**Background**
Simulator studios and small test laboratories want to move a seated person, or a test object, up and down and tilt it in two directions. They have ordinary single-phase sockets and limited floor space. They need a small electric motion platform with three axes: heave, pitch and roll. About 100 will be built a year.

**Goals**
- Carry 150 kg, centred, with its centre of mass up to 300 mm above the mounting surface.
- Heave by at least 130 mm, at 200 mm/s or more.
- Pitch and roll by at least 12 degrees each way from mid height.
- Withstand 500 N sideways at the mounting surface, as when the payload is swung.
- Run full strokes with the payload without a pause.
- On a stop command or a mains failure, come to rest and hold position without sinking.
- Let a technician exchange any one actuator on site with hand tools.

**Constraints**
- Mounting surface no higher than 700 mm above the floor when lowered, so that a rider can climb on.
- The whole machine, with its control electronics and cables, stands within a circle of 1.2 m. The mains cord's run to the wall doesn't count.
- Mass under 90 kg.
- Supply: 220 V single-phase, 1200 W.
- Seats and fixtures bolt down with six M6 screws, evenly spaced on a 350 mm circle.
- The stop button is on the operator's desk and has two separate contacts. A host computer sends the motion commands.
- Used indoors, in dusty rooms. The floor is concrete and may be drilled.

The choice of processes and suppliers is open.

The designer's answer:

**What one leg has to carry**

Three axes need three actuators, so I start with the load on one. Level, the 150 kg payload and about 13 kg of plate put some 530 N on each. Tilt is worse. I let the controller go to about 16 degrees, to have room over the 12 asked for. With joints on a 246 mm radius and the payload's centre 387 mm above them, that centre moves out by 387 x sin 16 = 107 mm. The low leg then carries 1472/3 + 1472 x 107 x 2/(3 x 236) = 935 N of payload. The plate, the rod and the leg's lean bring it to just over 1.0 kN, and I design for 1.1.

The 500 N side load decides the layout. A centre post could take it, but that is a fourth sliding column, in the space where the electronics should stand. Six legs could also take it, with twice the motors and three axes nobody asked for. I choose three legs, each with a plain hinge at the foot and a ball joint under the plate. The hinges lie tangentially, so each leg swings only toward and away from the middle and resists sideways force as a beam. At worst one leg takes two thirds of it, 333 N.

**Keeping the plate low**

A motor in line with its screw is the simplest cylinder. But 139 mm of motor and 30 mm of shaft would replace 57 mm of belt housing and plate. The leg grows by over 110 mm and the lowered plate stands at about 735 mm, over the limit. So the motor stands beside the barrel, 85 mm from the screw, with a belt underneath. Hinge to ball is then 489 mm drawn in. With hinges on a 323 mm radius, the lowered plate is at 54 + 483 + 87 = 624 mm.

I take three 400 W servo motors. Each gives 1.27 N m at 3000 rpm. A 5 mm lead makes 1.27 x 2π/0.005 x 0.85 = 1.35 kN and 250 mm/s. A 10 mm lead would leave 680 N, too little for the low leg. A 4 mm lead would only just reach 200 mm/s. The two 24-tooth pulleys run one to one on a 290 mm belt, and the motor slides 3 mm in slots to tension it.

**Inside the cylinder**

The barrel is a 64 mm square 6063 extrusion with a 50 mm bore, sawn and honed. Its grooves hold the limit switches. Two sealed angular contact bearings carry the 16 mm screw at the bottom. The nut is bolted to a 6061 piston, which pushes a chromed 40 mm tube of 42CrMo4. The ball joint spins freely, so without a guide the rod would turn with the screw. Two acetal keys in grooves of the bore stop that.

Side load is worst with the rod out. The ball is then 276 mm beyond the middle of the bronze bush, and the piston's wear strip only 65 mm behind it. The bush carries 333 x 341/65 = 1.7 kN, or 1.6 N/mm² over 40 x 28 mm. The slimmest section is the 13.6 mm thread relief under the ball socket: 333 N x 70 mm gives 94 MPa if the stud works alone, under the 190 MPa or so at which stainless 303 yields. That sum leaves out the relief's sharp corners and repeated swings.

At the hinge, 333 N x 639 mm is 213 N m. Pillow blocks 124 mm apart turn that into 1.7 kN each, plus half the thrust. UCP204 units, rated about 6.6 kN at rest, take it, and their 20 mm journals see under 40 MPa.

Polyurethane buffers end the travel, 8 mm below the stroke and 5 mm above. I estimate 23 J on the lower one in a full-speed landing, against 37 J that it can absorb. That needs a drop test.

**Two plates and their hard spots**

The hinges need thickness for M12 threads, but only locally. A base 21 mm thick all over would weigh about 65 kg. A 6 mm plate with three welded 15 mm pads weighs 30. The top plate is 5 mm, with an 8 mm doubler from each ball joint's boss to two payload holes. The bosses lean 12 degrees, so that the joints swing about equally both ways. Even one leg in and two out uses 28 of their 35 degrees.

The base must be anchored. At 16 degrees of tilt, a swing of 500 N at the payload's centre, about 1 m up, overturns with 494 N m. The weight resists with 1472 x 0.21 + 785 x 0.317 = 558 N m, which is too close. Three 14 mm holes beside the pads take M12 anchors, placed so that a drill stands upright with the legs on.

At 100 machines a year, laser cutting suits the plates and sheet metal, and turning and milling suit the 300 sets of leg parts. The barrel, with its grooves inside and out, and the finned heat sink each need an extrusion die of their own; no made piece is cast or moulded. Motors, screws, belts, bearings, ball joints and seals are bought.

**Power, braking and cables**

One drive for all three legs stands on the base between them, inside the floor circle. Its inverters sit on a finned heat sink without a fan. The descending load returns up to 169 x 9.81 x 0.25 = 414 W during half of each cycle. After losses I estimate 120 W on average, so a 200 W resistor stands on spacers in a slotted guard. The guard's top may reach 80 °C, which is too hot to touch, so a 2 mm steel cover stands 6 mm above it. The warm air leaves round the cover's edge, and a finger gets no further than the guard's rim.

A ball screw runs back under load: 1.1 kN x 5 mm/2π is 0.88 N m. Each motor therefore has a spring brake. But a torn belt would part it from the screw, and even the level load of 530 N, falling through 150 mm, brings 80 J to a buffer that can absorb 37 J. Before release, and before anybody rides, the brake must move to the screw itself, with a sensor there that closes it the moment the belt fails, and be tested by cutting a belt under a dead load; this lengthens the leg, so the plate's height and the hinge's load have to be worked out again. One stop contact feeds relays and brakes, the other the inverters' gate supply, so torque disappears even if the processor fails.

The cables run outside, with spare length coiled beside the drive. Each motor has a 4-pole power plug and a 9-pole signal plug, which can't be crossed. Saddles on the drive's panel take the pull of the mains cord, the resistor's lead and the three power cables; the signal cables end in screwed plugs.

**Building and servicing**

Each leg is built from the screw outward: piston, rod, bearing block, barrel, cap, motor, belt, housing, foot. It is bolted to its pad with four M12 screws. The drive follows. The top plate comes next, and its ball sockets are spun on to the rods one at a time with the other rods drawn in. The motors' inline plugs come last. To exchange a leg, prop the plate, part two plugs, unscrew the socket, easing the plate up by the 22 mm of thread, and remove the four screws.

**Check against the brief**

- Payload 150 kg: met, 1.1 kN on the worst leg against 1.35 kN continuous. A 500 N swing at the payload's centre briefly adds 500 x 387 x 2/(3 x 246) = 524 N, within the 4 kN peak.
- Heave: met, 151 mm. Speed: met, 250 mm/s.
- Pitch and roll: met, about 16 degrees at mid height; the 12 asked for lower a ball by 246 x sin 12° = 51 mm, of 75 available.
- Side load: met by calculation in the legs for a steady push, not yet shown for repeated swings. At full tilt the low leg's lean adds up to 1.0 kN x sin 10° x 0.58 = 100 N to the 333 N on another leg, which brings its thread relief to about 122 MPa. I estimate 150 MPa at the boss welds, to be tested; that is high for fillet welds under repeated load. Fatigue of both must be worked out before release; if it governs, the relief needs rounded corners or a larger thread, and the bosses larger welds or thicker doublers.
- Running without a pause: temperatures to be tested.
- Stop and hold: missed if a belt tears, until the brakes are on the screws; with the belts whole, to be tested with the payload on.
- Stop contacts and host: both have their sockets on the drive; to be tested with the control software.
- Dust: the cylinders have wipers and O-rings, but the drive has open vents, which still need filters; to be tested with them, for heat too.
- Actuator exchange: met; two plugs part by hand, a spanner turns the socket and a hexagon key the four screws.
- Lowered height: 624 mm without the brakes on the screws, which may add 76 mm at most; to be checked once they are chosen. Floor circle: met, the cables reach about 0.51 m from the middle.
- Mass: about 80 kg by the sum of the pieces, which is under 90; weigh the first one.
- Supply: met for lifting, which at full speed takes 414/0.85 = 490 W at the motors; fast reversals could draw 310 V x 12 A = 3.7 kW, so the controller must cap the draw at 1200 W, which is to be tested. Payload holes: met, six of 7 mm on a 350 mm circle.

I accept some weak spots. A new belt means taking the leg off. The short guide span at full stroke magnifies the bush's play about five times at the ball. The gap round the resistor's cover gives the warm air 3100 mm², where the slots beneath have 4400. A finger can touch the rim of that 80 °C top, so the cover must get a slotted skirt, which isn't drawn yet. Before release a test must show that the cover and its skirt stay cool enough to touch and the resistor doesn't trip its thermal switch. The model doesn't show the change of brakes yet: it still has them on the motors, and no belt sensors. The electronic parts' ratings still need checking against their data sheets before ordering.

design.py (build123d, millimetres) builds the pieces and their assembly, and ends with product, the parts list, where each made piece names the folder of its shop programs. Its other words: bodies: what moves as one, the first standing still; joins: how the copies of a body hold; joints: a tree, each at 0 in the pose drawn; loops: pins that close a linkage; couples: gears, screws, belts and cables; cables: drawn only; order: each copy with the way it comes from, and how far; show: about six seconds of the product at work; carries: the load of its use; yearly: how many are made in a year; spec: the ratings, loads, sizes and flows of such a product; drives: what moves each axis; tools: tool points with their payload; tolerances: datums, sizes and fits that matter, by piece. Part 1 of 3:

FILE: design.py
"""Three-axis electric motion platform: three hinged servo cylinders carry a plate on ball joints."""

from math import asin, cos, degrees, dist, radians, sin, sqrt, tan

from build123d import *


# ---------------------------------------------------------------- axes
LEG_ANGLES = (180, 300, 60)
HINGE_R = 323  # foot hinges, from the middle of the base
BALL_R = 246  # ball centres, from the middle of the top plate
STROKE, LOW_SPARE, TOP_SPARE = 150, 8, 5  # working travel, and overrun to each buffer
EXTENSION = (10, 71, 39)  # how far each rod stands out of its stroke's start
HINGE_SWING = 10  # free swing each way; the legs use 7 to 13.5 degrees of lean
BALL_SWING = 35  # each way from straight; one leg in and two out use 28 degrees, and 30 on the buffers
LEAD = 5

# ---------------------------------------------------------------- shop standards
PITCH = {2.5: 0.45, 3: 0.5, 4: 0.7, 5: 0.8, 6: 1, 8: 1.25, 12: 1.75}
CLEAR = {3: 3.4, 4: 4.5, 5: 5.5, 6: 6.6}
COUNTERBORE = {5: (9.5, 5.5), 6: (11, 6.5)}  # diameter, depth
COUNTERSINK = {3: 6.8, 4: 9}
FINE = 1.5  # pitch of the rod, ball joint and plug threads
EDGE = 0.5  # lead-in chamfer
SLIP = 0.04  # play of a spigot
PRESS_BUSH = 0.08  # of the rod bush, which only its fit holds
PRESS_SHAFT = 0.03  # of the pivot shaft's ground seats
PRESS_SOFT = 0.08  # interference of plastics
PRESS_RUBBER = 0.3  # of the wiper and the grommets
DOWEL_D, DOWEL_L, DOWEL_HOLE = 5, 12, 7
DOWEL_POSITION, FOOT_DOWEL_POSITION = 0.02, 0.015  # diameter of the zone that a dowel hole's axis lies in

# ---------------------------------------------------------------- base and top plate
BASE_T, BASE_REACH, BASE_SIDE = 6, 400, 270  # the short sides lie BASE_REACH from the middle
WINDOW, WINDOW_X, WINDOW_Y = 120, -90, 150
PAD_L, PAD_W, PAD_T = 155, 200, 15
PAD_R = BASE_REACH - PAD_L / 2
PIN_D, PIN_R = 8, 373  # a pin in this hole places the pad for welding
# An M12 floor anchor goes through the open base beside each pad, where a drill and a socket stand upright with the legs on.
ANCHOR_D, ANCHORS = 14, [(335, -138), (205, 100), (335, 138)]  # along and across each leg's line, from the middle
TOP_R, TOP_T, TOP_CORNER = 300, 5, 3
TOP_HOLE_D, TOP_HOLE_PCD = 7, 350
TOP_RISE = 82  # ball centres to the plate's underside
BOSS_D, BOSS_LEAN, BOSS_START = 28, 12, 45  # the boss starts BOSS_START from its ball
BOSS_L = TOP_RISE / cos(radians(BOSS_LEAN)) - BOSS_START
BOSS_TAP, BOSS_DRILL = 23, 27
BOSS_R = BALL_R - TOP_RISE * tan(radians(BOSS_LEAN))  # where the boss meets the plate
DOUBLER_T, DOUBLER_NOTCH, DOUBLER_NOSE, DOUBLER_W, DOUBLER_EAR = 8, 28.8, 84, 204, (140, 160)

# ---------------------------------------------------------------- foot hinge: pillow blocks UCP204
PILLOW_H, PILLOW_L, PILLOW_W, PILLOW_FOOT = 33.3, 127, 38, 14
PILLOW_SLOTS, PILLOW_RING, PILLOW_RING_W = 95, 66, 21
INSERT_D, INSERT_IN, INSERT_OUT, INSERT_SET = 29, 12.7, 18.3, 13.8
PILLOW_Y, PILLOW_BOLT_X, PILLOW_BOLT = 62, 50, 12
HINGE_Z = BASE_T + PAD_T + PILLOW_H
JOURNAL_D, SHAFT_D, SHAFT_L = 20, 24, 174
SHAFT_BODY = 2 * (PILLOW_Y - INSERT_IN)
COLLAR_D, SEAT_L, SHAFT_RELIEF_D, UNDERCUT_W = 27.5, 20, 23.6, 2
CENTRE_DEPTH = 3
FOOT_L, FOOT_W, FOOT_DROP, FOOT_CORNER = 56, 84, 20, 3
FOOT_SCREWS = [(x, y) for x in (-20, 20) for y in (-34, 34)]
FOOT_DOWELS = [(-20, 0), (20, 0)]
FOOT_SEAT = 2  # height of the M6 heads' seats

# ---------------------------------------------------------------- cylinder
# A leg's own frame: origin on the hinge, x outward, y along the hinge, z along the rod.
HOUSING_IN, HOUSING_L, HOUSING_W, HOUSING_H, HOUSING_CORNER = 42, 166, 88, 45, 2
HOUSING_X = HOUSING_L / 2 - HOUSING_IN
POCKET_L, POCKET_W, POCKET_FLOOR, POCKET_CORNER = 141, 47, 10, 16  # its walls keep the motor's nuts in their slots
HOUSING_SCREWS = [(x, y) for x in (-34, 34, 113) for y in (-36, 36)]
HOUSING_DOWELS = [(45, -36), (75, 36)]
PLATE_T, MOTOR_X = 12, 85
TENSION = 3  # travel of the motor in its slots
NUT_SLOT_W, NUT_SLOT_L, NUT_SLOT_DEPTH = 8.2, 17, 7.5
FRAME, FRAME_CORNER, TIE_PITCH = 64, 8, 46.5  # ISO 15552, 50 bore
TIES = [(x * TIE_PITCH / 2, y * TIE_PITCH / 2) for x in (-1, 1) for y in (-1, 1)]
BLOCK_H, BARREL_L, CAP_T = 16, 285, 12
BORE, TIE_TAP = 50, 18
SLOT_Y, SLOT_MOUTH, SLOT_W, SLOT_LIP, SLOT_DEPTH = 15, 5.2, 6.4, 1.4, 4.8  # switch grooves
KEYWAY_W, KEYWAY_R = 6.5, 26.9
FUNNEL_D, FUNNEL_ANGLE = 54, 30  # closes the piston's bands as they enter the bore
REGISTER_D, REGISTER_DEPTH, SPIGOT_L = 55, 14, 7
ORING_ID, ORING_CORD = 52, 1.5
ORING_GROOVE_D, ORING_GROOVE_W, ORING_GROOVE_AT = 52.6, 2.2, 3.2
GREASE_D, GREASE_PITCH, VENT_D, VENT_AT, PLUG_L = 6, 1, 12, 26, 6
GREASE_HEAD_D = 11  # DIN 963; the plug tightens flush in a countersink, which keeps it out of the piston's way

Z_HOUSING = 15
Z_PLATE = Z_HOUSING + HOUSING_H
Z_BLOCK = Z_PLATE + PLATE_T
Z_BARREL = Z_BLOCK + BLOCK_H
Z_CAP = Z_BARREL + BARREL_L

BEARING_ID, BEARING_OD, BEARING_W = 12, 32, 10  # 7201
PILOT_D, PILOT_L, SHOULDER_D, SEAT_SINK = 40, 8, 27, 2
Z_BEARING = Z_BLOCK - SEAT_SINK
Z_SHOULDER = Z_BEARING + 2 * BEARING_W
Z_RETAINER = Z_BARREL + SPIGOT_L
RETAINER_D, RETAINER_T, RETAINER_PCD, RETAINER_BORE = 54.4, 5, 42, 19
RETAINER_GAP = 0.4  # under its flange, so that the screws clamp the outer rings
RETAINER_SCREWS = [(RETAINER_PCD / 2 * cos(radians(a)), RETAINER_PCD / 2 * sin(radians(a))) for a in (0, 90, 180, 270)]
THRUST_COLLAR_D, THRUST_COLLAR_L = 18, 8  # one on each side of the bearings; the dust seal runs on the upper one
SEAL_OD, SEAL_W, SEAL_SQUEEZE = 26, 4, 0.7
# The buffers are polyurethane of 95 Shore A. The low leg of a full tilt, at full speed with the payload and the motor pushing, brings 23 J
# to the lower one, which takes 37 J at 10 kN when squeezed by a third. The upper one takes 10 J; a rising leg brings 6 to 8.
LOW_BUFFER_D, LOW_BUFFER_ID, LOW_BUFFER_L = 44, 24, 20  # rides under the nut's flange and meets the retainer
HEAD_POCKET_D, HEAD_POCKET_DEPTH = 8, 5  # these grip the heads of the nut's screws, and keep them 15 from the retainer
TOP_BUFFER_D, TOP_BUFFER_ID, TOP_BUFFER_L = 46, 39, 10  # stretched on to the rod

SCREW_D = 16  # ball screw SFU1605-4, DIN 69051 nut
NUT_D, NUT_L, NUT_FLANGE_D, NUT_FLANGE_T, NUT_FLATS, NUT_PCD = 28, 50, 48, 10, 40, 38
NUT_SCREWS = [(NUT_PCD / 2 * cos(radians(a)), NUT_PCD / 2 * sin(radians(a))) for a in (45, 90, 135, 225, 270, 315)]
Z_LOW_BUFFER = Z_RETAINER + RETAINER_T + LOW_SPARE  # this and what follows: rod drawn in
Z_NUT = Z_LOW_BUFFER + LOW_BUFFER_L
Z_PISTON = Z_NUT + NUT_FLANGE_T
PISTON_D, PISTON_L, PISTON_BORE, PISTON_SEAT = 49.4, 46, 20, 41
STRIP_AT, STRIP_W, STRIP_ID, STRIP_OD = 2, 15, 46.8, 49.8
MAGNET_AT, MAGNET_W, MAGNET_ID, MAGNET_OD = 38, 6, 43, 49
KEY_AT, KEY_L, KEY_W, KEY_FLOOR, KEY_TOP = 27.5, 18, 6, 20.6, 26.6
Z_ROD = Z_PISTON + PISTON_L
ROD_D, ROD_PLAY, ROD_ID, ROD_L = 40, 0.08, 32, 213
ROD_THREAD, ROD_SPIGOT, ROD_TAP, RELIEF_W = 34, 15, 16, 3
END_L, END_FLATS, END_COLLAR_D, END_COLLAR_L = 18, 36, 28, 4
END_BORE, END_BORE_L = 20, 6  # room for the tip's screw when the lower buffer is squeezed
STUD_D, END_STUD_L = 16, 22  # M16 x 1.5
Z_END = Z_ROD + ROD_L
SOCKET_L, BALL_D = 70, 28.6  # axial ball joint
Z_BALL = Z_END + END_L + END_COLLAR_L + SOCKET_L
Z_TIP = Z_ROD + ROD_SPIGOT + STROKE + TOP_SPARE + 4  # clears the piston when the upper buffer is squeezed
TIP_D, TIP_L, GUIDE_D = 10, 8, 31.5

NECK_D = 49.4
NECK_L = Z_CAP - (Z_ROD + TOP_BUFFER_L + STROKE + TOP_SPARE)  # the upper buffer meets the ends of neck and bush
BUSH_EASE = 0.06  # pressing closes the bore by 0.05, and chrome adds 0.04 to the rod
BUSH_OD, BUSH_TOP = 44, 4  # the bush ends BUSH_TOP above the barrel
BUSH_L = NECK_L + BUSH_TOP
WIPER_OD, WIPER_W, WIPER_LIP_D, WIPER_LIP_T, CAP_BORE = 46, 4, 44, 1.5, 41  # the wiper snaps into a groove behind the lip
WIPER_AT = CAP_T - WIPER_LIP_T - WIPER_W

# ---------------------------------------------------------------- motor and belt
MOTOR, MOTOR_L, MOTOR_FLANGE_T, MOTOR_PILOT, MOTOR_PCD = 60, 139, 8, 50, 70  # 60 mm servo flange
MOTOR_SHAFT_D, MOTOR_SHAFT_L, MOTOR_SEAM, MOTOR_COVER = 14, 30, 92, 104
MOTOR_HOLES = [(MOTOR_PCD / 2 * cos(radians(a)), MOTOR_PCD / 2 * sin(radians(a))) for a in (45, 135, 225, 315)]
MOTOR_TIES = [(17.5, 26.5), (-26.5, 17.5), (-17.5, -26.5), (26.5, -17.5)]
MOTOR_FLUTES = [(28, 19), (-19, 28), (-28, -19), (19, -28)]
OUTLET_X, POWER_OUTLET_Z, SIGNAL_OUTLET_Z = 35, 62, 111
POWER_GLAND_Y, BRAKE_GLAND_Y = 5, -6  # both leads leave by the lower outlet
TEETH, PULLEY_OD = 24, 37.05
GROOVE, TOOTH = (1.6, 2.16, 0.48), (1.49, 2.06, 0.43)  # HTD 5M, of pulley and belt: radius, depth, and the radius that blends it in
RIM_W, FLANGE_D, FLANGE_T = 17, 44, 2
BELT_W, BELT_BACK, BELT_PITCH = 15, 1.7, 5  # 290-5M-15
Z_RIM = 42
MOTOR_HUB_D, MOTOR_HUB_L, SCREW_HUB_D = 28, 7, 32
MOTOR_KEY, SCREW_KEY, SCREW_KEY_L = (5, 9.3), (4, 7.8), 18  # DIN 6885: width, keyway from the axis
LOCK_NUT_T, SCREW_TAIL = 7.6, 10  # self-locking GUK, M12 x 1
Z_LOCK = Z_RIM - FLANGE_T
# Each switch answers 4 mm before the magnet reaches its middle, so 1 mm past the stroke. The controller latches that, and stops the low leg in 4 mm more.
SWITCH_L, SWITCH_PAST = 28, 5
SWITCH_Z = [Z_PISTON + MAGNET_AT + MAGNET_W / 2 + s for s in (-SWITCH_PAST, STROKE + SWITCH_PAST)]

# ---------------------------------------------------------------- drive
# Its own frame: origin under the near left corner, x across, y along, z up.
DRIVE_AT, DRIVE_TURN = (-54, -107), -17
DRIVE = Pos(*DRIVE_AT, BASE_T) * Rot(0, 0, DRIVE_TURN)
DRIVE_W, DRIVE_L, DRIVE_H = 107, 270, 178
BACK_T, EAR_L, EAR_SLOT_W, EAR_SLOT_IN, EAR_SLOT_X = 2.5, 18, 6, 8, (28, 79)
DRIVE_SCREWS = [(x, DRIVE_L + EAR_L - EAR_SLOT_IN) for x in EAR_SLOT_X]
EARTH_AT = (142, 262)
# The braking resistor stands in a guard behind the drive, on stainless spacers that keep its heat out of the base. Full strokes with
# the payload, without a pause, give back up to 120 W: its case then reaches about 200 C, the guard's walls 55 and the guard's top 80.
RESISTOR = Rot(0, 0, LEG_ANGLES[2]) * Pos(206, 40, BASE_T) * Rot(0, 0, 90)
RESISTOR_L, RESISTOR_W, RESISTOR_H, RESISTOR_TAB, RESISTOR_TAB_T, RESISTOR_HOLES = 165, 30, 60, 15, 2, 150
RESISTOR_LIFT, RESISTOR_LEAD_Z = 10, 26  # above the base
RESISTOR_SCREWS = [(side * RESISTOR_HOLES / 2, 0) for side in (-1, 1)]
GUARD_L, GUARD_W, GUARD_H, GUARD_T, GUARD_GAP, GUARD_FOOT = 186, 74, 88, 1.5, 7, 15
GUARD_SLOT, GUARD_PITCH, GUARD_RIM, GUARD_END_Z = 6, 12, 10, 42  # a slot of 6 stops a finger within 10 (ISO 13857)
GROMMET_HOLE, GROMMET_NOTCH = 11, 9
GUARD_SCREWS = [(x * (GUARD_L + GUARD_FOOT + 1) / 2, y * 22) for x in (-1, 1) for y in (-1, 1)]
GUARD_COVER_T, COVER_STANDOFF = 2, 8  # the cover stands 6 above the guard's hot top, a gap no wider than the slots
COVER_SCREWS = [(x * 85, y * 30) for x in (-1, 1) for y in (-1, 1)]
BASE_HOLES = [tuple((frame * Pos(x, y)).position)[:2] for frame, places in ((DRIVE, (*DRIVE_SCREWS, EARTH_AT)), (RESISTOR, RESISTOR_SCREWS + GUARD_SCREWS)) for x, y in places]
CASE_W, CASE_T, PANEL_T, BEND_R = 73, 1.2, 1.5, 1.5
Z_PANEL = DRIVE_H - PANEL_T
CASE_LIP, PANEL_LIP, PANEL_LIP_IN = 14, 14, 6
LIP_SCREWS = [(8.5, y) for y in (40, 135, 230)]  # back plate to case
SIDE_SCREWS = [(y, Z_PANEL - 8) for y in (18, 64, 141)]  # case to panel
VENT_W, VENT_H, VENT_PITCH, VENT_Z = 10, 4, 10, 19
VENT_COLUMNS = {15: 3, 30: 3, 45: 15, 60: 15}  # x: rows
VENTS = [(x, VENT_Z + k * VENT_PITCH) for x, rows in VENT_COLUMNS.items() for k in range(rows)]
STUD_HOLE, PANEL_STUD, BASE_STUD, CASE_STUD = 5, (32, 260), (95, 258), (27, 100)  # earth studs: x, y under and on the panel, and x, z inside the far wall
SINK_BASE, FINS, FIN_PITCH, FIN_ROOT, FIN_TIP = 8, 25, 7, 2.6, 1.6
SINK_H = Z_PANEL - BACK_T
SINK_EDGE_SCREWS = [(CASE_W + SINK_BASE / 2, y) for y in (25, DRIVE_L - 25)]
PANEL_SCREWS = [*SINK_EDGE_SCREWS, (CASE_W + SINK_BASE / 2, 143)]  # the third takes a pull on the clamps

BOARD_T = 1.6
POWER_L, POWER_H, POWER_Y, POWER_Z, SPACER_L = 256, 162, 7, 10, 10
POWER_X = CASE_W - SPACER_L
POWER_HOLES = [(13, 16), (13, 166), (104, 16), (124, 166), (257, 16), (257, 166)]  # y, z
MODULE_L, MODULE_W, MODULE_T, MODULE_ROWS = 44.4, 22, 5.4, 25.2  # SDIP-25L
MODULE_HOLES, MODULE_OFFSET = 39.3, 0.85  # its screw slots lie off the middle, toward the row of small pins
MODULE_POWER_PINS, ACCESS_HOLE = (-20.5, -15.8, -11.1, -6.4, 0.1, 6.6, 11.3, 16, 20.7), 6.5
MODULES = [(y, 80) for y in (131, 183, 235)]
MODULE_SCREWS = [(y + side * MODULE_HOLES / 2, z - MODULE_OFFSET) for y, z in MODULES for side in (-1, 1)]
STRIP_X, TERMINAL_W, TERMINAL_PITCH, TERMINAL_RISE, COVER_T, CORE_RISE = 62, 16, 9.5, 12, 1, 7
TERMINAL_ROW, TERMINAL_PIN = 167, 1.8
CATCH_W, CATCH_T, CATCH_Z, BARB, BARB_H = 5, 0.8, 4, 0.4, 1.2  # the covers' catches
TERMINALS = {"supply": (91, 5), "motor": (191, 12)}  # middle, poles
CORD_D, LEAD_D, BRAKE_LEAD_D, SWITCH_LEAD_D = 7.5, 6.5, 4, 2.4
# Five saddles stand on a shelf of the panel: for the mains cord, the braking resistor's lead and the three motor cables.
SHELF_X, SHELF_Y, SHELF_L, SHELF_LIP = 133, 170, 126, 12
CLAMP_X, CLAMP_PITCH, CLAMP_L, CLAMP_W, CLAMP_H, CLAMP_SPAN, CLAMP_SQUEEZE = 120, 25, 22, 8, 9, 15, 1.4
CORD_Y, RESISTOR_Y, *LEAD_Y = CLAMP_Y = [SHELF_Y + k * CLAMP_PITCH for k in range(-2, 3)]
CLAMP_SCREWS = [(CLAMP_X, y + side * CLAMP_SPAN / 2) for y in CLAMP_Y for side in (-1, 1)]

CONTROL_L, CONTROL_H, CONTROL_Y, CONTROL_Z, CONTROL_X = 264, 129, 3, 46, 6
CONTROL_HOLES = [(y, z) for y in (40, 139, 260) for z in (CONTROL_Z + 6, CONTROL_Z + CONTROL_H - 25)]
PORT_X = CONTROL_X + BOARD_T + 6.3  # middle of the sockets that stand on the control board
SERIAL_Y, ENCODER_Y, ROUND_Y, ROUND_D = 112, (165, 206, 247), 82, 11
DSUB_HOLE, DSUB_POSTS, DSUB_RISE, HOOD_H = (11, 31.5), 25, 5, 36  # DE-15
IO_Z, NETWORK_Z, USB_Z = 101, 63, 142
IO_POSTS, IO_Y = 33.3, 6.7  # DA-26; it stands back, so that its posts end inside the wall
SOCKET_ROW, NETWORK_PEG_Y, NETWORK_PEGS = 170, 9.5, 11.4
IO_ROW = IO_Y + DRIVE_H - SOCKET_ROW
END_PORTS = [(PORT_X, IO_Z, 16, 48), (PORT_X + 0.4, NETWORK_Z, 13.6, 16.4), (CONTROL_X + BOARD_T + 3.5, USB_Z, 7, 15)]  # x, z, width, height
THERMAL_Z, THERMAL_ROW, THERMAL_SOCKET = 66, 260.3, (7.3, 9, 9.2, 0.8)  # for the resistor's thermal switch, in the far wall
FAR_PORT = (CONTROL_X + BOARD_T + 5.5, THERMAL_Z, 13, 10)

DISPLAY_AT, DISPLAY_WINDOW = (35, 36), (41, 14)
KEYS, KEY_HOLE = [(DISPLAY_AT[0] + 10.5 * (k - 1.5), 49) for k in range(4)], 4.5
FACE_L, FACE_W, FACE_AT, FACE_DROP = 46, 50, (35, 39), 10  # display board
FACE_HOLES = [(FACE_AT[0] + x, FACE_AT[1] + y) for x in (-17, 17) for y in (-20, 20)]
Z_FACE = DRIVE_H - FACE_DROP - BOARD_T
RIBBON_Y, CONTROL_RIBBON_Z, POWER_RIBBON_Z, DISPLAY_PLUG, FACE_PLUG = 190, 52, 19, (64, 128), (35, 58)  # headers on the boards
FUSE_AT, EARTH_TABS = (42.25, 153), [(258, 153), (258, 142)]  # y, z on the power board


# ================================================================ features
def turned(profile):
    """A half section of (radius, z) corners, to be revolved about Z."""
    with BuildSketch(Plane.XZ) as section:
        Polygon(*profile, align=None)
    return section.sketch


def on(z, down=False):
    """A face at height z that looks up, or down."""
    return Plane((0, 0, z), x_dir=(1, 0, 0), z_dir=(0, 0, -1 if down else 1))


def holes(places, z, steps, down=False, point=False):
    """Stepped holes of (diameter, depth) into the face at z; point leaves the drill's cone."""
    corners, depth = [(0, 0)], 0
    for d, end in steps:
        corners += [(d / 2, -depth), (d / 2, -end)]
        depth = end
    corners.append((0, -depth - (steps[-1][0] / 2 * tan(radians(20)) if point else 0)))
    with BuildPart(mode=Mode.PRIVATE) as tool:
        revolve(turned(corners), Axis.Z)
    return [on(z, down).location * Pos(x, -y if down else y) * tool.part for x, y in places]


def tapped(places, z, d, depth, down=False):
    """Blind tapped holes, drilled three pitches deeper."""
    return holes(places, z, [(d, depth), (round(d - PITCH[d], 1), depth + 3 * PITCH[d])], down, point=True)


def lead_ins(places, z, d, size=EDGE, down=False):
    """Chamfers or countersinks at the mouths of holes of diameter d."""
    with BuildPart(mode=Mode.PRIVATE) as tool:
        revolve(turned([(0, 0), (d / 2 + size, 0), (d / 2 - 0.2, -size - 0.2), (0, -size - 0.2)]), Axis.Z)
    return [on(z, down).location * Pos(x, -y if down else y) * tool.part for x, y in places]


def dowel_holes(places, z, down=False):
    return holes(places, z, [(DOWEL_D, DOWEL_HOLE), (DOWEL_D - 0.2, DOWEL_HOLE + 1.5)], down, point=True) + lead_ins(places, z, DOWEL_D, down=down)


def ring_profile(inner, outer, length, edge=EDGE):
    a, b = inner / 2, outer / 2
    return [(a + edge, 0), (b - edge, 0), (b, edge), (b, length - edge), (b - edge, length), (a + edge, length), (a, length - edge), (a, edge)]


# ================================================================ base and top plate
def base_corners():
    return [tuple(Vector(BASE_REACH, side * BASE_SIDE / 2).rotate(Axis.Z, a))[:2] for a in sorted(LEG_ANGLES) for side in (-1, 1)]


def make_base_plate():
    with BuildPart() as plate:
        with BuildSketch() as outline:
            Polygon(*base_corners(), align=None)
            fillet(outline.vertices(), TOP_CORNER)
            with Locations((WINDOW_X, WINDOW_Y), (WINDOW_X, -WINDOW_Y)):
                RectangleRounded(WINDOW, WINDOW, 1, mode=Mode.SUBTRACT)
            with PolarLocations(PIN_R, 3, start_angle=LEG_ANGLES[0]):
                Circle(PIN_D / 2, mode=Mode.SUBTRACT)
            with Locations(*[Rot(0, 0, a) * Pos(*place) for a, place in zip(LEG_ANGLES, ANCHORS)]):
                Circle(ANCHOR_D / 2, mode=Mode.SUBTRACT)
        extrude(amount=BASE_T)
        add(holes(BASE_HOLES, BASE_T, [(5, BASE_T)]), mode=Mode.SUBTRACT)  # M5 for the drive, the earth wire, the resistor and its guard
    return plate.part


PAD_HOLES = [(HINGE_R - PAD_R + x * PILLOW_BOLT_X, y * PILLOW_Y) for y in (-1, 1) for x in (-1, 1)]
PAD_PIN = (PIN_R - PAD_R, 0)


def make_pad():
    with BuildPart() as pad:
        with BuildSketch():
            RectangleRounded(PAD_L, PAD_W, TOP_CORNER)
        extrude(amount=PAD_T)
        add(holes(PAD_HOLES, PAD_T, [(PILLOW_BOLT, PAD_T)]), mode=Mode.SUBTRACT)
        add(holes([PAD_PIN], PAD_T, [(PIN_D, PAD_T)]), mode=Mode.SUBTRACT)
    return pad.part


def make_top_plate():
    with BuildPart() as plate:
        with BuildSketch() as outline:
            RegularPolygon(TOP_R, 6, rotation=30)
            fillet(outline.vertices(), TOP_CORNER)
            with PolarLocations(TOP_HOLE_PCD / 2, 6, start_angle=30):
                Circle(TOP_HOLE_D / 2, mode=Mode.SUBTRACT)
        extrude(amount=TOP_T)
    return plate.part


def make_doubler():
    """Carries a boss's moment under the plate to two payload holes; pins in these place it, and its notch places the boss"""
    side = [(BOSS_R, DOUBLER_NOSE / 2), (DOUBLER_EAR[1], DOUBLER_W / 2), (DOUBLER_EAR[0], DOUBLER_W / 2)]
    with BuildPart() as doubler:
        with BuildSketch() as outline:
            Polygon(*side, *[(x, -y) for x, y in reversed(side)], align=None)
            fillet(outline.vertices(), TOP_CORNER)
            with Locations((BOSS_R, 0)):
                Circle(DOUBLER_NOTCH / 2, mode=Mode.SUBTRACT)
            with PolarLocations(TOP_HOLE_PCD / 2, 2, start_angle=-30, angular_range=120):
                Circle(TOP_HOLE_D / 2, mode=Mode.SUBTRACT)
        extrude(amount=DOUBLER_T)
    return doubler.part


def make_stud_boss():
    """Mitred, so that its ball joint swings about as far one way as the other."""
    core = (STUD_D - FINE) / 2
    with BuildPart() as boss:
        revolve(turned([(STUD_D / 2 + EDGE, 0), (BOSS_D / 2 - EDGE, 0), (BOSS_D / 2, EDGE), (BOSS_D / 2, BOSS_L + 5), (0, BOSS_L + 5),
                        (0, BOSS_DRILL + core * tan(radians(20))), (core, BOSS_DRILL), (core, BOSS_TAP), (STUD_D / 2, BOSS_TAP), (STUD_D / 2, EDGE)]), Axis.Z)
        split(bisect_by=Plane(Pos(0, 0, BOSS_L) * Rot(0, BOSS_LEAN, 0)), keep=Keep.BOTTOM)
    return boss.part


# ================================================================ foot hinge
def journal_profile():
    """From the end to the shoulder. The journals take the UC204 inserts."""
    end, j = SHAFT_L / 2, (JOURNAL_D - 0.01) / 2
    return [(j - 1, end), (j, end - 1), (j, SHAFT_BODY / 2)]


def shaft_body_profile():
    """From shoulder to shoulder: the collar that the foot block is pressed against, two seats, and a pilot."""
    body, foot, collar, seat, relief = SHAFT_BODY / 2, FOOT_W / 2, COLLAR_D / 2, (SHAFT_D + PRESS_SHAFT) / 2, SHAFT_RELIEF_D / 2
    return [(collar - EDGE, body), (collar, body - EDGE), (collar, foot), (relief, foot), (relief, foot - UNDERCUT_W), (seat, foot - UNDERCUT_W), (seat, foot - SEAT_L),
            (relief, foot - SEAT_L), (relief, SEAT_L - foot), (seat, SEAT_L - foot), (seat, 1 - foot), (relief, -foot), (relief, EDGE - body), (relief - EDGE, -body)]


def make_pivot_shaft():
    end = [(0, SHAFT_L / 2 - CENTRE_DEPTH), (CENTRE_DEPTH * tan(radians(30)), SHAFT_L / 2), *journal_profile()]
    with BuildPart() as shaft:
        revolve(turned([*end, *shaft_body_profile(), *[(r, -z) for r, z in reversed(end)]]), Axis.Z)
    return shaft.part


def make_foot_block():
    with BuildPart() as block:
        with BuildSketch(on(-FOOT_DROP)):
            RectangleRounded(FOOT_L, FOOT_W, FOOT_CORNER)
        extrude(amount=FOOT_DROP + Z_HOUSING)
        Cylinder(SHAFT_D / 2, FOOT_W, rotation=(90, 0, 0), mode=Mode.SUBTRACT)
        chamfer(block.edges().filter_by(GeomType.CIRCLE).filter_by(lambda e: abs(e.radius - SHAFT_D / 2) < 0.01), EDGE)
        add(holes(FOOT_SCREWS, -FOOT_DROP, [(COUNTERBORE[6][0], FOOT_DROP + FOOT_SEAT), (CLEAR[6], FOOT_DROP + Z_HOUSING)], down=True), mode=Mode.SUBTRACT)
        add(dowel_holes(FOOT_DOWELS, Z_HOUSING), mode=Mode.SUBTRACT)
    return block.part


def make_pillow_block():
    """UCP204 housing with its insert's outer ring and seals; the shaft runs along Y."""
    foot_top, r = PILLOW_FOOT - PILLOW_H, PILLOW_RING / 2
    with BuildPart() as block:
        with BuildSketch(on(-PILLOW_H)):
            RectangleRounded(PILLOW_L, PILLOW_W, 9)
        extrude(amount=PILLOW_FOOT)
        fillet(block.faces().sort_by(Axis.Z)[-1].edges(), 2.5)
        with BuildSketch(Plane.XZ):
            with BuildLine():
                RadiusArc((37.5, foot_top - 1), (29, 10), 70)
                Line((29, 10), (-29, 10))
                RadiusArc((-29, 10), (-37.5, foot_top - 1), 70)
                Line((-37.5, foot_top - 1), (37.5, foot_top - 1))
            make_face()
        extrude(amount=PILLOW_RING_W / 2 - 3, both=True)
        with BuildSketch(Plane.XY):
            with Locations((r / 2, 0)):
                housing = Rectangle(r, PILLOW_RING_W)
            fillet(housing.vertices().group_by(Axis.X)[-1], 3)
        revolve(axis=Axis.Y)
        with BuildSketch(Plane.XY):
            side = [(23.5, PILLOW_W), (23.5, 8.5), (20, 8.5), (19, 7), (INSERT_D / 2 + 0.1, 7)]
            Polygon((0, PILLOW_W), *side, *[(x, -y) for x, y in reversed(side)], (0, -PILLOW_W), align=None)
        revolve(axis=Axis.Y, mode=Mode.SUBTRACT)
        with Locations(Rot(0, 45, 0)):
            with Locations((0, 0, r - 1)):
                Cylinder(5.5, 5)
                Cylinder(3, 10, mode=Mode.SUBTRACT)
        with BuildSketch(on(-PILLOW_H)):
            with Locations((-PILLOW_SLOTS / 2, 0), (PILLOW_SLOTS / 2, 0)):
                SlotOverall(19, 13)
        extrude(amount=PILLOW_FOOT, mode=Mode.SUBTRACT)
    return block.part


INSERT_SET_ANGLES = (-60, 60)


def make_insert_ring():
    """The UC204's long inner ring."""
    with BuildPart() as ring:
        with BuildSketch(Plane.XY):
            Polygon(*[(r, y - INSERT_IN) for r, y in ring_profile(JOURNAL_D, INSERT_D, INSERT_IN + INSERT_OUT)], align=None)
        revolve(axis=Axis.Y)
        with Locations(*[Pos(0, INSERT_SET, 0) * Rot(0, a, 0) * Pos(0, 0, 12) for a in INSERT_SET_ANGLES]):
            Cylinder(3, 8, mode=Mode.SUBTRACT)
    return ring.part


def make_grease_nipple():
    with BuildPart() as nipple:
        revolve(turned([(0, -5), (3, -5), (3, 3), (2.5, 3), (2.2, 6), (3.2, 7.5), (3.2, 8.5), (2, 10), (0, 10)]), Axis.Z)
        with BuildSketch():
            RegularPolygon(4, 6, major_radius=False)
        extrude(amount=3.5)
    return nipple.part


# ================================================================ belt housing
def make_belt_housing():
    with BuildPart() as housing:
        with BuildSketch():
            with Locations((HOUSING_X, 0)):
                RectangleRounded(HOUSING_L, HOUSING_W, HOUSING_CORNER)
        extrude(amount=HOUSING_H)
        chamfer(housing.edges().filter_by(Axis.Z, reverse=True), EDGE)
        with BuildSketch(on(POCKET_FLOOR)):
            with Locations((MOTOR_X / 2, 0)):
                RectangleRounded(POCKET_L, POCKET_W, POCKET_CORNER)
        extrude(amount=HOUSING_H, mode=Mode.SUBTRACT)
        add(holes(HOUSING_SCREWS, 0, [COUNTERBORE[5], (CLEAR[5], HOUSING_H)], down=True), mode=Mode.SUBTRACT)
        add(tapped(FOOT_SCREWS, 0, 6, 14, down=True), mode=Mode.SUBTRACT)
        add(holes(FOOT_DOWELS, 0, [(DOWEL_D, DOWEL_L / 2), (DOWEL_D - 0.2, DOWEL_L / 2 + 1.5)], down=True, point=True), mode=Mode.SUBTRACT)
        add(lead_ins(FOOT_DOWELS, 0, DOWEL_D, down=True), mode=Mode.SUBTRACT)
        add(dowel_holes(HOUSING_DOWELS, HOUSING_H), mode=Mode.SUBTRACT)
    return housing.part


MOTOR_SLOTS = [(MOTOR_X + x, y) for x, y in MOTOR_HOLES]


def make_motor_plate():
    with BuildPart() as plate:
        with BuildSketch():
            with Locations((HOUSING_X, 0)):
                RectangleRounded(HOUSING_L, HOUSING_W, HOUSING_CORNER)
        extrude(amount=PLATE_T)
        chamfer(plate.edges().filter_by(Axis.Z, reverse=True), EDGE)
        with BuildSketch():
            Circle(PILOT_D / 2)
            with Locations((MOTOR_X, 0)):
                SlotCenterToCenter(TENSION, MOTOR_PILOT + 0.1)
            with Locations(*MOTOR_SLOTS):
                SlotCenterToCenter(TENSION, CLEAR[5])
        extrude(amount=PLATE_T, mode=Mode.SUBTRACT)
        chamfer(plate.faces().sort_by(Axis.Z)[-1].inner_wires().sort_by(SortBy.LENGTH)[-2:].edges(), EDGE)
        with BuildSketch():  # these keep the motor's nuts from turning
            with Locations(*MOTOR_SLOTS):
                SlotOverall(NUT_SLOT_L, NUT_SLOT_W)
        extrude(amount=NUT_SLOT_DEPTH, mode=Mode.SUBTRACT)
        add(holes(TIES, 0, [COUNTERBORE[6], (CLEAR[6], PLATE_T)], down=True), mode=Mode.SUBTRACT)
        add(holes(HOUSING_SCREWS, PLATE_T, [(5, PLATE_T)]), mode=Mode.SUBTRACT)
        add(dowel_holes(HOUSING_DOWELS, 0, down=True), mode=Mode.SUBTRACT)
    return plate.part


# ================================================================ barrel and its ends
def make_barrel_section(bore=BORE):
    mouth, wide, face = SLOT_MOUTH / 2, SLOT_W / 2, FRAME / 2
    groove = [(face + 1, mouth + 1.7), (face - 0.7, mouth), (face - SLOT_LIP, mouth), (face - SLOT_LIP, wide), (face - SLOT_DEPTH, wide)]
    with BuildSketch() as section:
        RectangleRounded(FRAME, FRAME, FRAME_CORNER)
        with Locations(*[Rot(0, 0, a) * Pos(0, y) for a in (0, 90, 180, 270) for y in (-SLOT_Y, SLOT_Y)]):
            Polygon(*groove, *[(x, -y) for x, y in reversed(groove)], align=None, mode=Mode.SUBTRACT)
        Circle(bore / 2, mode=Mode.SUBTRACT)
        RectangleRounded(2 * KEYWAY_R, KEYWAY_W, 0.4, mode=Mode.SUBTRACT)
        with Locations(*TIES):
            Circle((6 - PITCH[6]) / 2, mode=Mode.SUBTRACT)
    return section.sketch


def make_barrel():
    """An extrusion with a honed bore."""
    funnel_l = (FUNNEL_D - BORE) / 2 / tan(radians(FUNNEL_ANGLE))
    with BuildPart() as barrel:
        extrude(make_barrel_section(), BARREL_L)
        with Locations(on(REGISTER_DEPTH), on(BARREL_L - REGISTER_DEPTH, down=True)):
            Cone(FUNNEL_D / 2, BORE / 2, funnel_l, align=(Align.CENTER, Align.CENTER, Align.MIN), mode=Mode.SUBTRACT)
        for z, down in ((0, True), (BARREL_L, False)):
            add(holes([(0, 0)], z, [(REGISTER_D, REGISTER_DEPTH)], down), mode=Mode.SUBTRACT)
            add(lead_ins([(0, 0)], z, REGISTER_D, 0.8, down), mode=Mode.SUBTRACT)
            add(holes(TIES, z, [(6, TIE_TAP)], down), mode=Mode.SUBTRACT)
        with Locations(Plane((0, -FRAME / 2, VENT_AT), z_dir=(0, -1, 0))):
            Hole(VENT_D / 2, FRAME / 4)
        with Locations(Plane((0, FRAME / 2, BARREL_L / 2), z_dir=(0, 1, 0))):
            CounterSinkHole(GREASE_D / 2, GREASE_HEAD_D / 2, FRAME / 4, 90)
    return barrel.part


def spigot_profile():
    """The spigot that enters the barrel, with its O-ring groove: (radius, distance from the face)."""
    r, g = (REGISTER_D - SLIP) / 2, ORING_GROOVE_D / 2
    a, b = ORING_GROOVE_AT - ORING_GROOVE_W / 2, ORING_GROOVE_AT + ORING_GROOVE_W / 2
    return [(r, 0), (r, a), (g, a), (g, b), (r, b), (r, SPIGOT_L - 0.8), (r - 0.8, SPIGOT_L)]


def block_bore():
    top = BLOCK_H + SPIGOT_L
    return [(BEARING_OD / 2 + EDGE, top), (BEARING_OD / 2, top - EDGE), (BEARING_OD / 2, -SEAT_SINK), (SHOULDER_D / 2, -SEAT_SINK), (SHOULDER_D / 2, -PILOT_L)]


def make_bearing_block():
    pilot = (PILOT_D - SLIP) / 2
    with BuildPart() as block:
        with BuildSketch():
            RectangleRounded(FRAME, FRAME, FRAME_CORNER)
            with Locations(*TIES):
                Circle(CLEAR[6] / 2, mode=Mode.SUBTRACT)
        extrude(amount=BLOCK_H)
        revolve(turned([(0, -PILOT_L), (pilot - EDGE, -PILOT_L), (pilot, EDGE - PILOT_L), (pilot, BLOCK_H),
                        *[(r, BLOCK_H + z) for r, z in spigot_profile()], (0, BLOCK_H + SPIGOT_L)]), Axis.Z)
        revolve(turned([(0, BLOCK_H + SPIGOT_L), *block_bore(), (0, -PILOT_L)]), Axis.Z, mode=Mode.SUBTRACT)
        add(tapped(RETAINER_SCREWS, BLOCK_H + SPIGOT_L, 4, 10), mode=Mode.SUBTRACT)
    return block.part


RETAINER_NOSE = Z_RETAINER - Z_SHOULDER


def retainer_outside():
    nose, r = (BEARING_OD - 2 * SLIP) / 2, RETAINER_D / 2
    return [(nose - EDGE, -RETAINER_NOSE), (nose, EDGE - RETAINER_NOSE), (nose, RETAINER_GAP), (r - EDGE, RETAINER_GAP), (r, RETAINER_GAP + EDGE),
            (r, RETAINER_T - EDGE), (r - EDGE, RETAINER_T)]


def retainer_inside():
    """The bore, the dust seal's seat under it, and the lead-in that clears the bearing's inner ring."""
    bore, seal, relief = RETAINER_BORE / 2, SEAL_OD / 2, SHOULDER_D / 2
    return [(bore + EDGE, RETAINER_T), (bore, RETAINER_T - EDGE), (bore, 0), (seal, 0), (seal, -SEAL_W), (relief, -RETAINER_NOSE)]


def make_retainer():
    with BuildPart() as retainer:
        revolve(turned(retainer_outside() + retainer_inside()), Axis.Z)
        with Locations(*[(x, y, RETAINER_T) for x, y in RETAINER_SCREWS]):
            CounterSinkHole(CLEAR[4] / 2, COUNTERSINK[4] / 2, RETAINER_T, 90)
    return retainer.part


def cap_bore():
    lip, groove, bore = WIPER_LIP_D / 2, WIPER_OD / 2, CAP_BORE / 2
    return [(lip + EDGE, CAP_T), (lip, CAP_T - EDGE), (lip, WIPER_AT + WIPER_W), (groove, WIPER_AT + WIPER_W), (groove, WIPER_AT), (bore, WIPER_AT),
            (bore, BUSH_TOP), (BUSH_OD / 2, BUSH_TOP), (BUSH_OD / 2, EDGE - NECK_L), (BUSH_OD / 2 + EDGE, -NECK_L)]


def make_front_cap():
    with BuildPart() as cap:
        with BuildSketch():
            RectangleRounded(FRAME, FRAME, FRAME_CORNER)
        extrude(amount=CAP_T)
        chamfer(cap.faces().sort_by(Axis.Z)[-1].edges(), EDGE)
        revolve(turned([(0, 0), *[(r, -z) for r, z in spigot_profile()], (NECK_D / 2, -SPIGOT_L), (NECK_D / 2, EDGE - NECK_L), (NECK_D / 2 - EDGE, -NECK_L), (0, -NECK_L)]), Axis.Z)
        revolve(turned([(0, CAP_T), *cap_bore(), (0, -NECK_L)]), Axis.Z, mode=Mode.SUBTRACT)
        add(holes(TIES, CAP_T, [COUNTERBORE[6], (CLEAR[6], CAP_T)]), mode=Mode.SUBTRACT)
    return cap.part


def make_ring(inner, outer, length, edge=EDGE):
    with BuildPart() as ring:
        revolve(turned(ring_profile(inner, outer, length, edge)), Axis.Z)
    return ring.part


ROD_BUSH = (ROD_D + BUSH_EASE, BUSH_OD + PRESS_BUSH, BUSH_L)
THRUST_COLLAR = (BEARING_ID + 0.02, THRUST_COLLAR_D, THRUST_COLLAR_L, 0.3)
TIP_GUIDE = (TIP_D, GUIDE_D, TIP_L)


def make_rod_bush():
    return make_ring(*ROD_BUSH)


def make_thrust_collar():
    return make_ring(*THRUST_COLLAR)


def make_lower_buffer():
    with BuildPart() as buffer:
        add(make_tube(LOW_BUFFER_ID, LOW_BUFFER_D, LOW_BUFFER_L))
        add(holes(NUT_SCREWS, LOW_BUFFER_L, [(HEAD_POCKET_D, HEAD_POCKET_DEPTH)]), mode=Mode.SUBTRACT)
    return buffer.part


def make_upper_buffer():
    return make_tube(TOP_BUFFER_ID, TOP_BUFFER_D, TOP_BUFFER_L)


def make_tip_guide():
    return make_ring(*TIP_GUIDE)


# ================================================================ piston and rod
def male_thread(d, z, length, way):
    """A fine thread that stands off the shoulder at z, with its relief and lead-in."""
    r, root = d / 2, d / 2 - 1.2
    return [(root, z), (root, z + way * RELIEF_W), (r, z + way * RELIEF_W), (r, z + way * (length - 1.2)), (root, z + way * length)]


def piston_bore():
    return [(NUT_D / 2 + EDGE, 0), (NUT_D / 2, EDGE), (NUT_D / 2, PISTON_SEAT), (PISTON_BORE / 2, PISTON_SEAT), (PISTON_BORE / 2, PISTON_L + ROD_SPIGOT)]


def make_piston():
    r = PISTON_D / 2
    with BuildPart() as piston:
        revolve(turned([(r - EDGE, 0), (r, EDGE), (r, PISTON_L - EDGE), (r - EDGE, PISTON_L), *male_thread(ROD_THREAD, PISTON_L, ROD_SPIGOT, 1), *reversed(piston_bore())]), Axis.Z)
        for z, width, floor in ((STRIP_AT, STRIP_W, STRIP_ID), (MAGNET_AT, MAGNET_W, MAGNET_ID)):
            with BuildSketch(on(z)):
                Circle(r + 1)
                Circle(floor / 2, mode=Mode.SUBTRACT)
            extrude(amount=width, mode=Mode.SUBTRACT)
        for side in (-1, 1):
            with BuildSketch(Plane((side * KEY_FLOOR, 0, KEY_AT), x_dir=(0, 0, 1), z_dir=(side, 0, 0))):
                SlotOverall(KEY_L, KEY_W)
            extrude(amount=KEY_TOP - KEY_FLOOR, mode=Mode.SUBTRACT)
        add(tapped(NUT_SCREWS, 0, 5, 12, down=True), mode=Mode.SUBTRACT)
    return piston.part


def make_guide_key():
    with BuildPart() as key:
        with BuildSketch():
            SlotOverall(KEY_L, KEY_W + PRESS_SOFT)
        extrude(amount=KEY_TOP - KEY_FLOOR)
        chamfer(key.edges().filter_by(Axis.Z, reverse=True), 0.4)
    return key.part


def rod_mouth():
    """One end of the tube, from the face inward: lead-in, thread, relief."""
    t = ROD_THREAD / 2
    return [(t + EDGE, 0), (t, EDGE), (t, ROD_TAP), (t + 0.2, ROD_TAP), (t + 0.2, ROD_TAP + RELIEF_W), (ROD_ID / 2, ROD_TAP + RELIEF_W)]


def make_rod():
    r = (ROD_D - ROD_PLAY) / 2
    with BuildPart() as rod:
        revolve(turned([(r - 0.3, 0), (r, 0.3), (r, ROD_L - 0.3), (r - 0.3, ROD_L), *[(x, ROD_L - z) for x, z in rod_mouth()], *reversed(rod_mouth())]), Axis.Z)
    return rod.part


def make_rod_end():
    r, collar = (ROD_D - ROD_PLAY) / 2, END_L + END_COLLAR_L
    with BuildPart() as end:
        revolve(turned([(0, -ROD_SPIGOT), *reversed(male_thread(ROD_THREAD, 0, ROD_SPIGOT, -1)), (r - 0.3, 0), (r, 0.3), (r, END_L - 1), (r - 1, END_L),
                        (END_COLLAR_D / 2, END_L), (END_COLLAR_D / 2, collar), *male_thread(STUD_D, collar, END_STUD_L, 1), (0, collar + END_STUD_L)]), Axis.Z)
        with Locations((0, END_FLATS / 2 + 2, END_L / 2), (0, -END_FLATS / 2 - 2, END_L / 2)):
            Box(ROD_D, 4, END_L, mode=Mode.SUBTRACT)
        add(holes([(0, 0)], -ROD_SPIGOT, [(END_BORE, END_BORE_L)], down=True, point=True), mode=Mode.SUBTRACT)
    return end.part


Z_SCREW_KEY = Z_RIM + SCREW_KEY_L / 2 + 1
Z_TRACK = Z_SHOULDER + THRUST_COLLAR_L  # where the rolled track begins


def make_ball_screw():
    j, r, tail, top = BEARING_ID / 2, SCREW_D / 2, Z_LOCK - SCREW_TAIL, Z_TIP + TIP_L - 0.2
    with BuildPart() as screw:
        revolve(turned([(0, tail), (j - 1, tail), (j, tail + 1), (j, Z_TRACK), (r, Z_TRACK), (r, Z_TIP - EDGE), (r - EDGE, Z_TIP),
                        (TIP_D / 2 - 0.02, Z_TIP), (TIP_D / 2 - 0.02, top - EDGE), (TIP_D / 2 - EDGE, top), (0, top)]), Axis.Z)
        with BuildSketch(Plane((j - 2.5, 0, Z_SCREW_KEY), x_dir=(0, 0, 1), z_dir=(1, 0, 0))):
            SlotOverall(SCREW_KEY_L, SCREW_KEY[0])
        extrude(amount=3, mode=Mode.SUBTRACT)
        add(tapped([(0, 0)], top, 6, 13), mode=Mode.SUBTRACT)
    return screw.part


def make_ball_nut():
    r = (NUT_D - 0.02) / 2
    with BuildPart() as nut:
        with BuildSketch():
            Circle(NUT_FLANGE_D / 2)
            Rectangle(NUT_FLATS, NUT_FLANGE_D, mode=Mode.INTERSECT)
            with Locations(*NUT_SCREWS):
                Circle(CLEAR[5] / 2, mode=Mode.SUBTRACT)
        extrude(amount=NUT_FLANGE_T)
        revolve(turned([(0, 0), (r, 0), (r, NUT_L - EDGE), (r - EDGE, NUT_L), (0, NUT_L)]), Axis.Z)
        add(holes([(0, 0)], NUT_L, [(SCREW_D + 0.1, NUT_L)]), mode=Mode.SUBTRACT)
    return nut.part


def make_inner_ring():
    return make_ring(BEARING_ID, 18.5, BEARING_W, 0.4)


def make_outer_ring():
    r, w = BEARING_OD / 2, BEARING_W
    with BuildPart() as ring:
        revolve(turned([(9.3, 1), (13, 1), (13, 0), (r - EDGE, 0), (r, EDGE), (r, w - EDGE), (r - EDGE, w), (13, w), (13, w - 1), (9.3, w - 1)]), Axis.Z)
    return ring.part


def make_lip_seal(shaft, outer, width):
    with BuildPart() as seal:
        revolve(turned([(outer / 2, 0), (outer / 2, width), (shaft / 2 + 1.5, width), (shaft / 2, width - 0.4), (shaft / 2, width - 1.2), (shaft / 2 + 1, width / 2), (shaft / 2 + 1, 0)]), Axis.Z)
    return seal.part


def make_wiper():
    """Its heel fills the cap's groove, and its lip ends flush with the cap."""
    heel, neck, rod, top = (WIPER_OD + PRESS_RUBBER) / 2, WIPER_LIP_D / 2 - 0.2, (ROD_D - ROD_PLAY) / 2, WIPER_W + WIPER_LIP_T
    with BuildPart() as wiper:
        revolve(turned([(heel, 0), (heel, WIPER_W), (neck, WIPER_W), (rod + 1, top), (rod, top), (rod, top - 0.8), (CAP_BORE / 2, WIPER_W / 2), (CAP_BORE / 2, 0)]), Axis.Z)
    return wiper.part


def make_band(inner, outer, width):
    """A strip wrapped into a groove, with a gap between its ends."""
    with BuildPart() as band:
        revolve(turned([(inner / 2, 0), (outer / 2, 0), (outer / 2, width), (inner / 2, width)]), Axis.Z, 356)
    return band.part

def make_o_ring():
    """As it lies stretched in its groove, before the barrel squeezes it."""
    with BuildPart() as ring:
        with BuildSketch(Plane.XZ):
            with Locations((ORING_GROOVE_D / 2 + ORING_CORD / 2, 0)):
                Circle(ORING_CORD / 2)
        revolve(axis=Axis.Z)
    return ring.part


def make_vent_plug():
    with BuildPart() as plug:
        revolve(turned([(2, -PLUG_L), (VENT_D / 2 - 0.8, -PLUG_L), (VENT_D / 2, 0.8 - PLUG_L), (VENT_D / 2, 0), (12, 0), (12, 1.8), (11.2, 2.6), (2, 2.6)]), Axis.Z)
        with BuildSketch(on(2.6)):
            RegularPolygon(2.5, 6, major_radius=False)
        extrude(amount=-3, mode=Mode.SUBTRACT)
    return plug.part


def make_grease_plug():
    r, head = GREASE_D / 2, GREASE_HEAD_D / 2
    with BuildPart() as plug:
        revolve(turned([(0, -PLUG_L), (r - EDGE, -PLUG_L), (r, EDGE - PLUG_L), (r, r - head), (head, 0), (0, 0)]), Axis.Z)
        Box(GREASE_HEAD_D, 1.6, 1.2, align=(Align.CENTER, Align.CENTER, Align.MAX), mode=Mode.SUBTRACT)
    return plug.part


SWITCH_LIFT = 0.4


def make_limit_switch():
    """Lies in a groove along X; its set screw lifts its shoulders against the groove's lips."""
    with BuildPart() as switch:
        with BuildSketch(on(SWITCH_LIFT)):
            Rectangle(SWITCH_L, SLOT_W - 0.2)
        extrude(amount=SLOT_DEPTH - SLOT_LIP - SWITCH_LIFT)
        with BuildSketch(on(SLOT_DEPTH - SLOT_LIP)):
            Rectangle(SWITCH_L, SLOT_MOUTH - 0.2)
        extrude(amount=SLOT_LIP)
        add(holes([(SWITCH_L / 2 - 4, 0)], SLOT_DEPTH, [(3, SLOT_DEPTH)]), mode=Mode.SUBTRACT)
    return switch.part


# ================================================================ belt drive
SCREW_HUB_L = Z_BEARING - THRUST_COLLAR_L - Z_RIM - RIM_W
MOTOR_SET_Z = RIM_W + FLANGE_T + MOTOR_HUB_L / 2


def tooth_circle(form):
    """The radius that the centres of the grooves, or of the belt's teeth, lie on."""
    radius, depth, _ = form
    return PULLEY_OD / 2 - depth + radius


def make_pulley(flange_at, hub, bore, key):
    """24 teeth from z = 0 to RIM_W, a flange, and a hub of (diameter, from, to); the two pulleys guide the belt from opposite sides."""
    steps = [(FLANGE_D, flange_at, flange_at + FLANGE_T), hub]
    low, high = min(0, flange_at), hub[2]
    with BuildPart() as pulley:
        with BuildSketch() as rim:
            Circle(PULLEY_OD / 2)
            with PolarLocations(tooth_circle(GROOVE), TEETH):
                Circle(GROOVE[0], mode=Mode.SUBTRACT)
            fillet(rim.vertices().filter_by(lambda v: abs(Vector(v).length - PULLEY_OD / 2) < 0.01), GROOVE[2])
        extrude(amount=RIM_W)
        for d, start, end in steps:
            with BuildSketch(on(start)):
                Circle(d / 2)
            extrude(amount=end - start)
        with BuildSketch(on(low)):
            Circle(bore / 2)
            Rectangle(key[1], key[0], align=(Align.MIN, Align.CENTER))
        extrude(amount=high - low, mode=Mode.SUBTRACT)
        add(lead_ins([(0, 0)], high, bore) + lead_ins([(0, 0)], low, bore, down=True), mode=Mode.SUBTRACT)
    return pulley.part


def make_screw_pulley():
    """The lock nut clamps it, both collars and the bearings' inner rings against the screw's shoulder."""
    return make_pulley(-FLANGE_T, (SCREW_HUB_D, RIM_W, RIM_W + SCREW_HUB_L), BEARING_ID, SCREW_KEY)


def make_motor_pulley():
    with BuildPart() as pulley:
        add(make_pulley(RIM_W, (MOTOR_HUB_D, RIM_W + FLANGE_T, RIM_W + FLANGE_T + MOTOR_HUB_L), MOTOR_SHAFT_D, MOTOR_KEY))
        with Locations(Plane((MOTOR_HUB_D / 2, 0, MOTOR_SET_Z), z_dir=(1, 0, 0))):
            Hole(2, MOTOR_HUB_D / 2 - MOTOR_SHAFT_D / 2)
    return pulley.part


def make_belt():
    """58 teeth: eleven on each pulley, eighteen in each run."""
    r, centres = PULLEY_OD / 2, tooth_circle(TOOTH)
    wrapped = [(centres * cos(radians(360 * k / TEETH)), centres * sin(radians(360 * k / TEETH))) for k in range(TEETH)]
    teeth = [(MOTOR_X * (x > 0) + x, y) for x, y in wrapped if abs(x) > 1e-6]
    teeth += [(k * BELT_PITCH, side * centres) for k in range(MOTOR_X // BELT_PITCH + 1) for side in (-1, 1)]
    with BuildPart() as belt:
        with BuildSketch() as section:
            with Locations((MOTOR_X / 2, 0)):
                SlotCenterToCenter(MOTOR_X, 2 * (r + BELT_BACK))
                land = SlotCenterToCenter(MOTOR_X, 2 * r, mode=Mode.SUBTRACT).wire()
            with Locations(*teeth):
                Circle(TOOTH[0])
            fillet(section.vertices().filter_by(lambda v: land.distance_to(v) < 0.01), TOOTH[2])
        extrude(amount=BELT_W)
    return belt.part


def make_lock_nut():
    with BuildPart() as nut:
        revolve(turned([(6, 0), (8.5, 0), (9, 0.5), (9, 2.6), (10.5, 2.6), (10.5, LOCK_NUT_T - 1), (9, LOCK_NUT_T), (6, LOCK_NUT_T)]), Axis.Z)
        with PolarLocations(10.5, 4):
            Box(2.8, 3, 3 * LOCK_NUT_T, mode=Mode.SUBTRACT)
    return nut.part


def make_parallel_key():
    with BuildPart() as key:
        with BuildSketch():
            SlotOverall(SCREW_KEY_L, SCREW_KEY[0])
        extrude(amount=SCREW_KEY[0])
    return key.part


# ================================================================ servo motor: flange face at z = 0, shaft down, outlets toward +X
def motor_section(flat, shrink=0.0):
    h = MOTOR / 2 - shrink
    with BuildSketch(mode=Mode.PRIVATE) as section:
        Polygon((h, -flat), (h, flat), (flat, h), (-flat, h), (-h, flat), (-h, -flat), (-flat, -h), (flat, -h), align=None)
        fillet(section.vertices(), 2)
        with Locations(*MOTOR_HOLES):
            Circle(5.5, mode=Mode.SUBTRACT)
    return section.sketch


def make_motor_body():
    with BuildPart() as body:
        for low, high, flat, shrink in ((MOTOR_FLANGE_T, MOTOR_SEAM - 0.6, 21, 0), (MOTOR_SEAM - 0.6, MOTOR_SEAM, 20.5, 0.5), (MOTOR_SEAM, MOTOR_COVER, 21, 0), (MOTOR_COVER, MOTOR_L, 15, 0)):
            extrude(Pos(0, 0, low) * motor_section(flat, shrink), high - low, dir=(0, 0, 1))
        for z, width, height in ((POWER_OUTLET_Z, 24, 20), (SIGNAL_OUTLET_Z, 20, 18)):
            with BuildSketch(on(z + 6)):
                with Locations((OUTLET_X - 2, 0)):
                    RectangleRounded(16, width, 2)
                with Locations((MOTOR / 2, 0)):
                    RectangleRounded(8, width + 8, 1.5)
            extrude(amount=height)
        for y, z, r in ((0, SIGNAL_OUTLET_Z, 5), (POWER_GLAND_Y, POWER_OUTLET_Z, 5), (BRAKE_GLAND_Y, POWER_OUTLET_Z, 4)):
            with Locations((OUTLET_X, y, z + 3)):
                Cylinder(r, 6)
        add(holes(MOTOR_TIES, MOTOR_L, [(6.4, MOTOR_L - MOTOR_COVER), (3, MOTOR_L - MOTOR_COVER + 8)]), mode=Mode.SUBTRACT)
        add(holes(MOTOR_FLUTES, MOTOR_L, [(5, MOTOR_L - MOTOR_COVER)]), mode=Mode.SUBTRACT)
        add(holes([(0, 0)], MOTOR_L, [(24, 0.4)]), mode=Mode.SUBTRACT)
        add(holes([(0, 0)], MOTOR_FLANGE_T, [(33, 62), (10.1, 112)], down=True), mode=Mode.SUBTRACT)
    return body.part


def make_motor_flange():
    with BuildPart() as flange:
        with BuildSketch():
            RectangleRounded(MOTOR, MOTOR, 4)
            with Locations(*MOTOR_HOLES):
                Circle(CLEAR[5] / 2, mode=Mode.SUBTRACT)
        extrude(amount=MOTOR_FLANGE_T)
        revolve(turned([(0, 0), (0, -3), (MOTOR_PILOT / 2 - EDGE, -3), (MOTOR_PILOT / 2, EDGE - 3), (MOTOR_PILOT / 2, 0)]), Axis.Z)
        add(holes([(0, 0)], MOTOR_FLANGE_T, [(15.1, MOTOR_FLANGE_T + 3)]), mode=Mode.SUBTRACT)
    return flange.part


def make_motor_rotor():
    r = (MOTOR_SHAFT_D - 0.01) / 2
    shoulder = Z_RIM + RIM_W + FLANGE_T + MOTOR_HUB_L - Z_BLOCK
    with BuildPart() as rotor:
        revolve(turned([(0, -MOTOR_SHAFT_L), (r - EDGE, -MOTOR_SHAFT_L), (r, EDGE - MOTOR_SHAFT_L), (r, shoulder), (7.5, shoulder), (7.5, MOTOR_FLANGE_T + 0.1),
                        (16, MOTOR_FLANGE_T + 0.1), (16, MOTOR_FLANGE_T + 61.9), (5, MOTOR_FLANGE_T + 61.9), (5, 118), (0, 118)]), Axis.Z)
        with BuildSketch(Plane((r - 3, 0, shoulder - 12.5), x_dir=(0, 0, 1), z_dir=(1, 0, 0))):
            SlotOverall(24, MOTOR_KEY[0] - 0.02)
        extrude(amount=MOTOR_KEY[0])
    return rotor.part
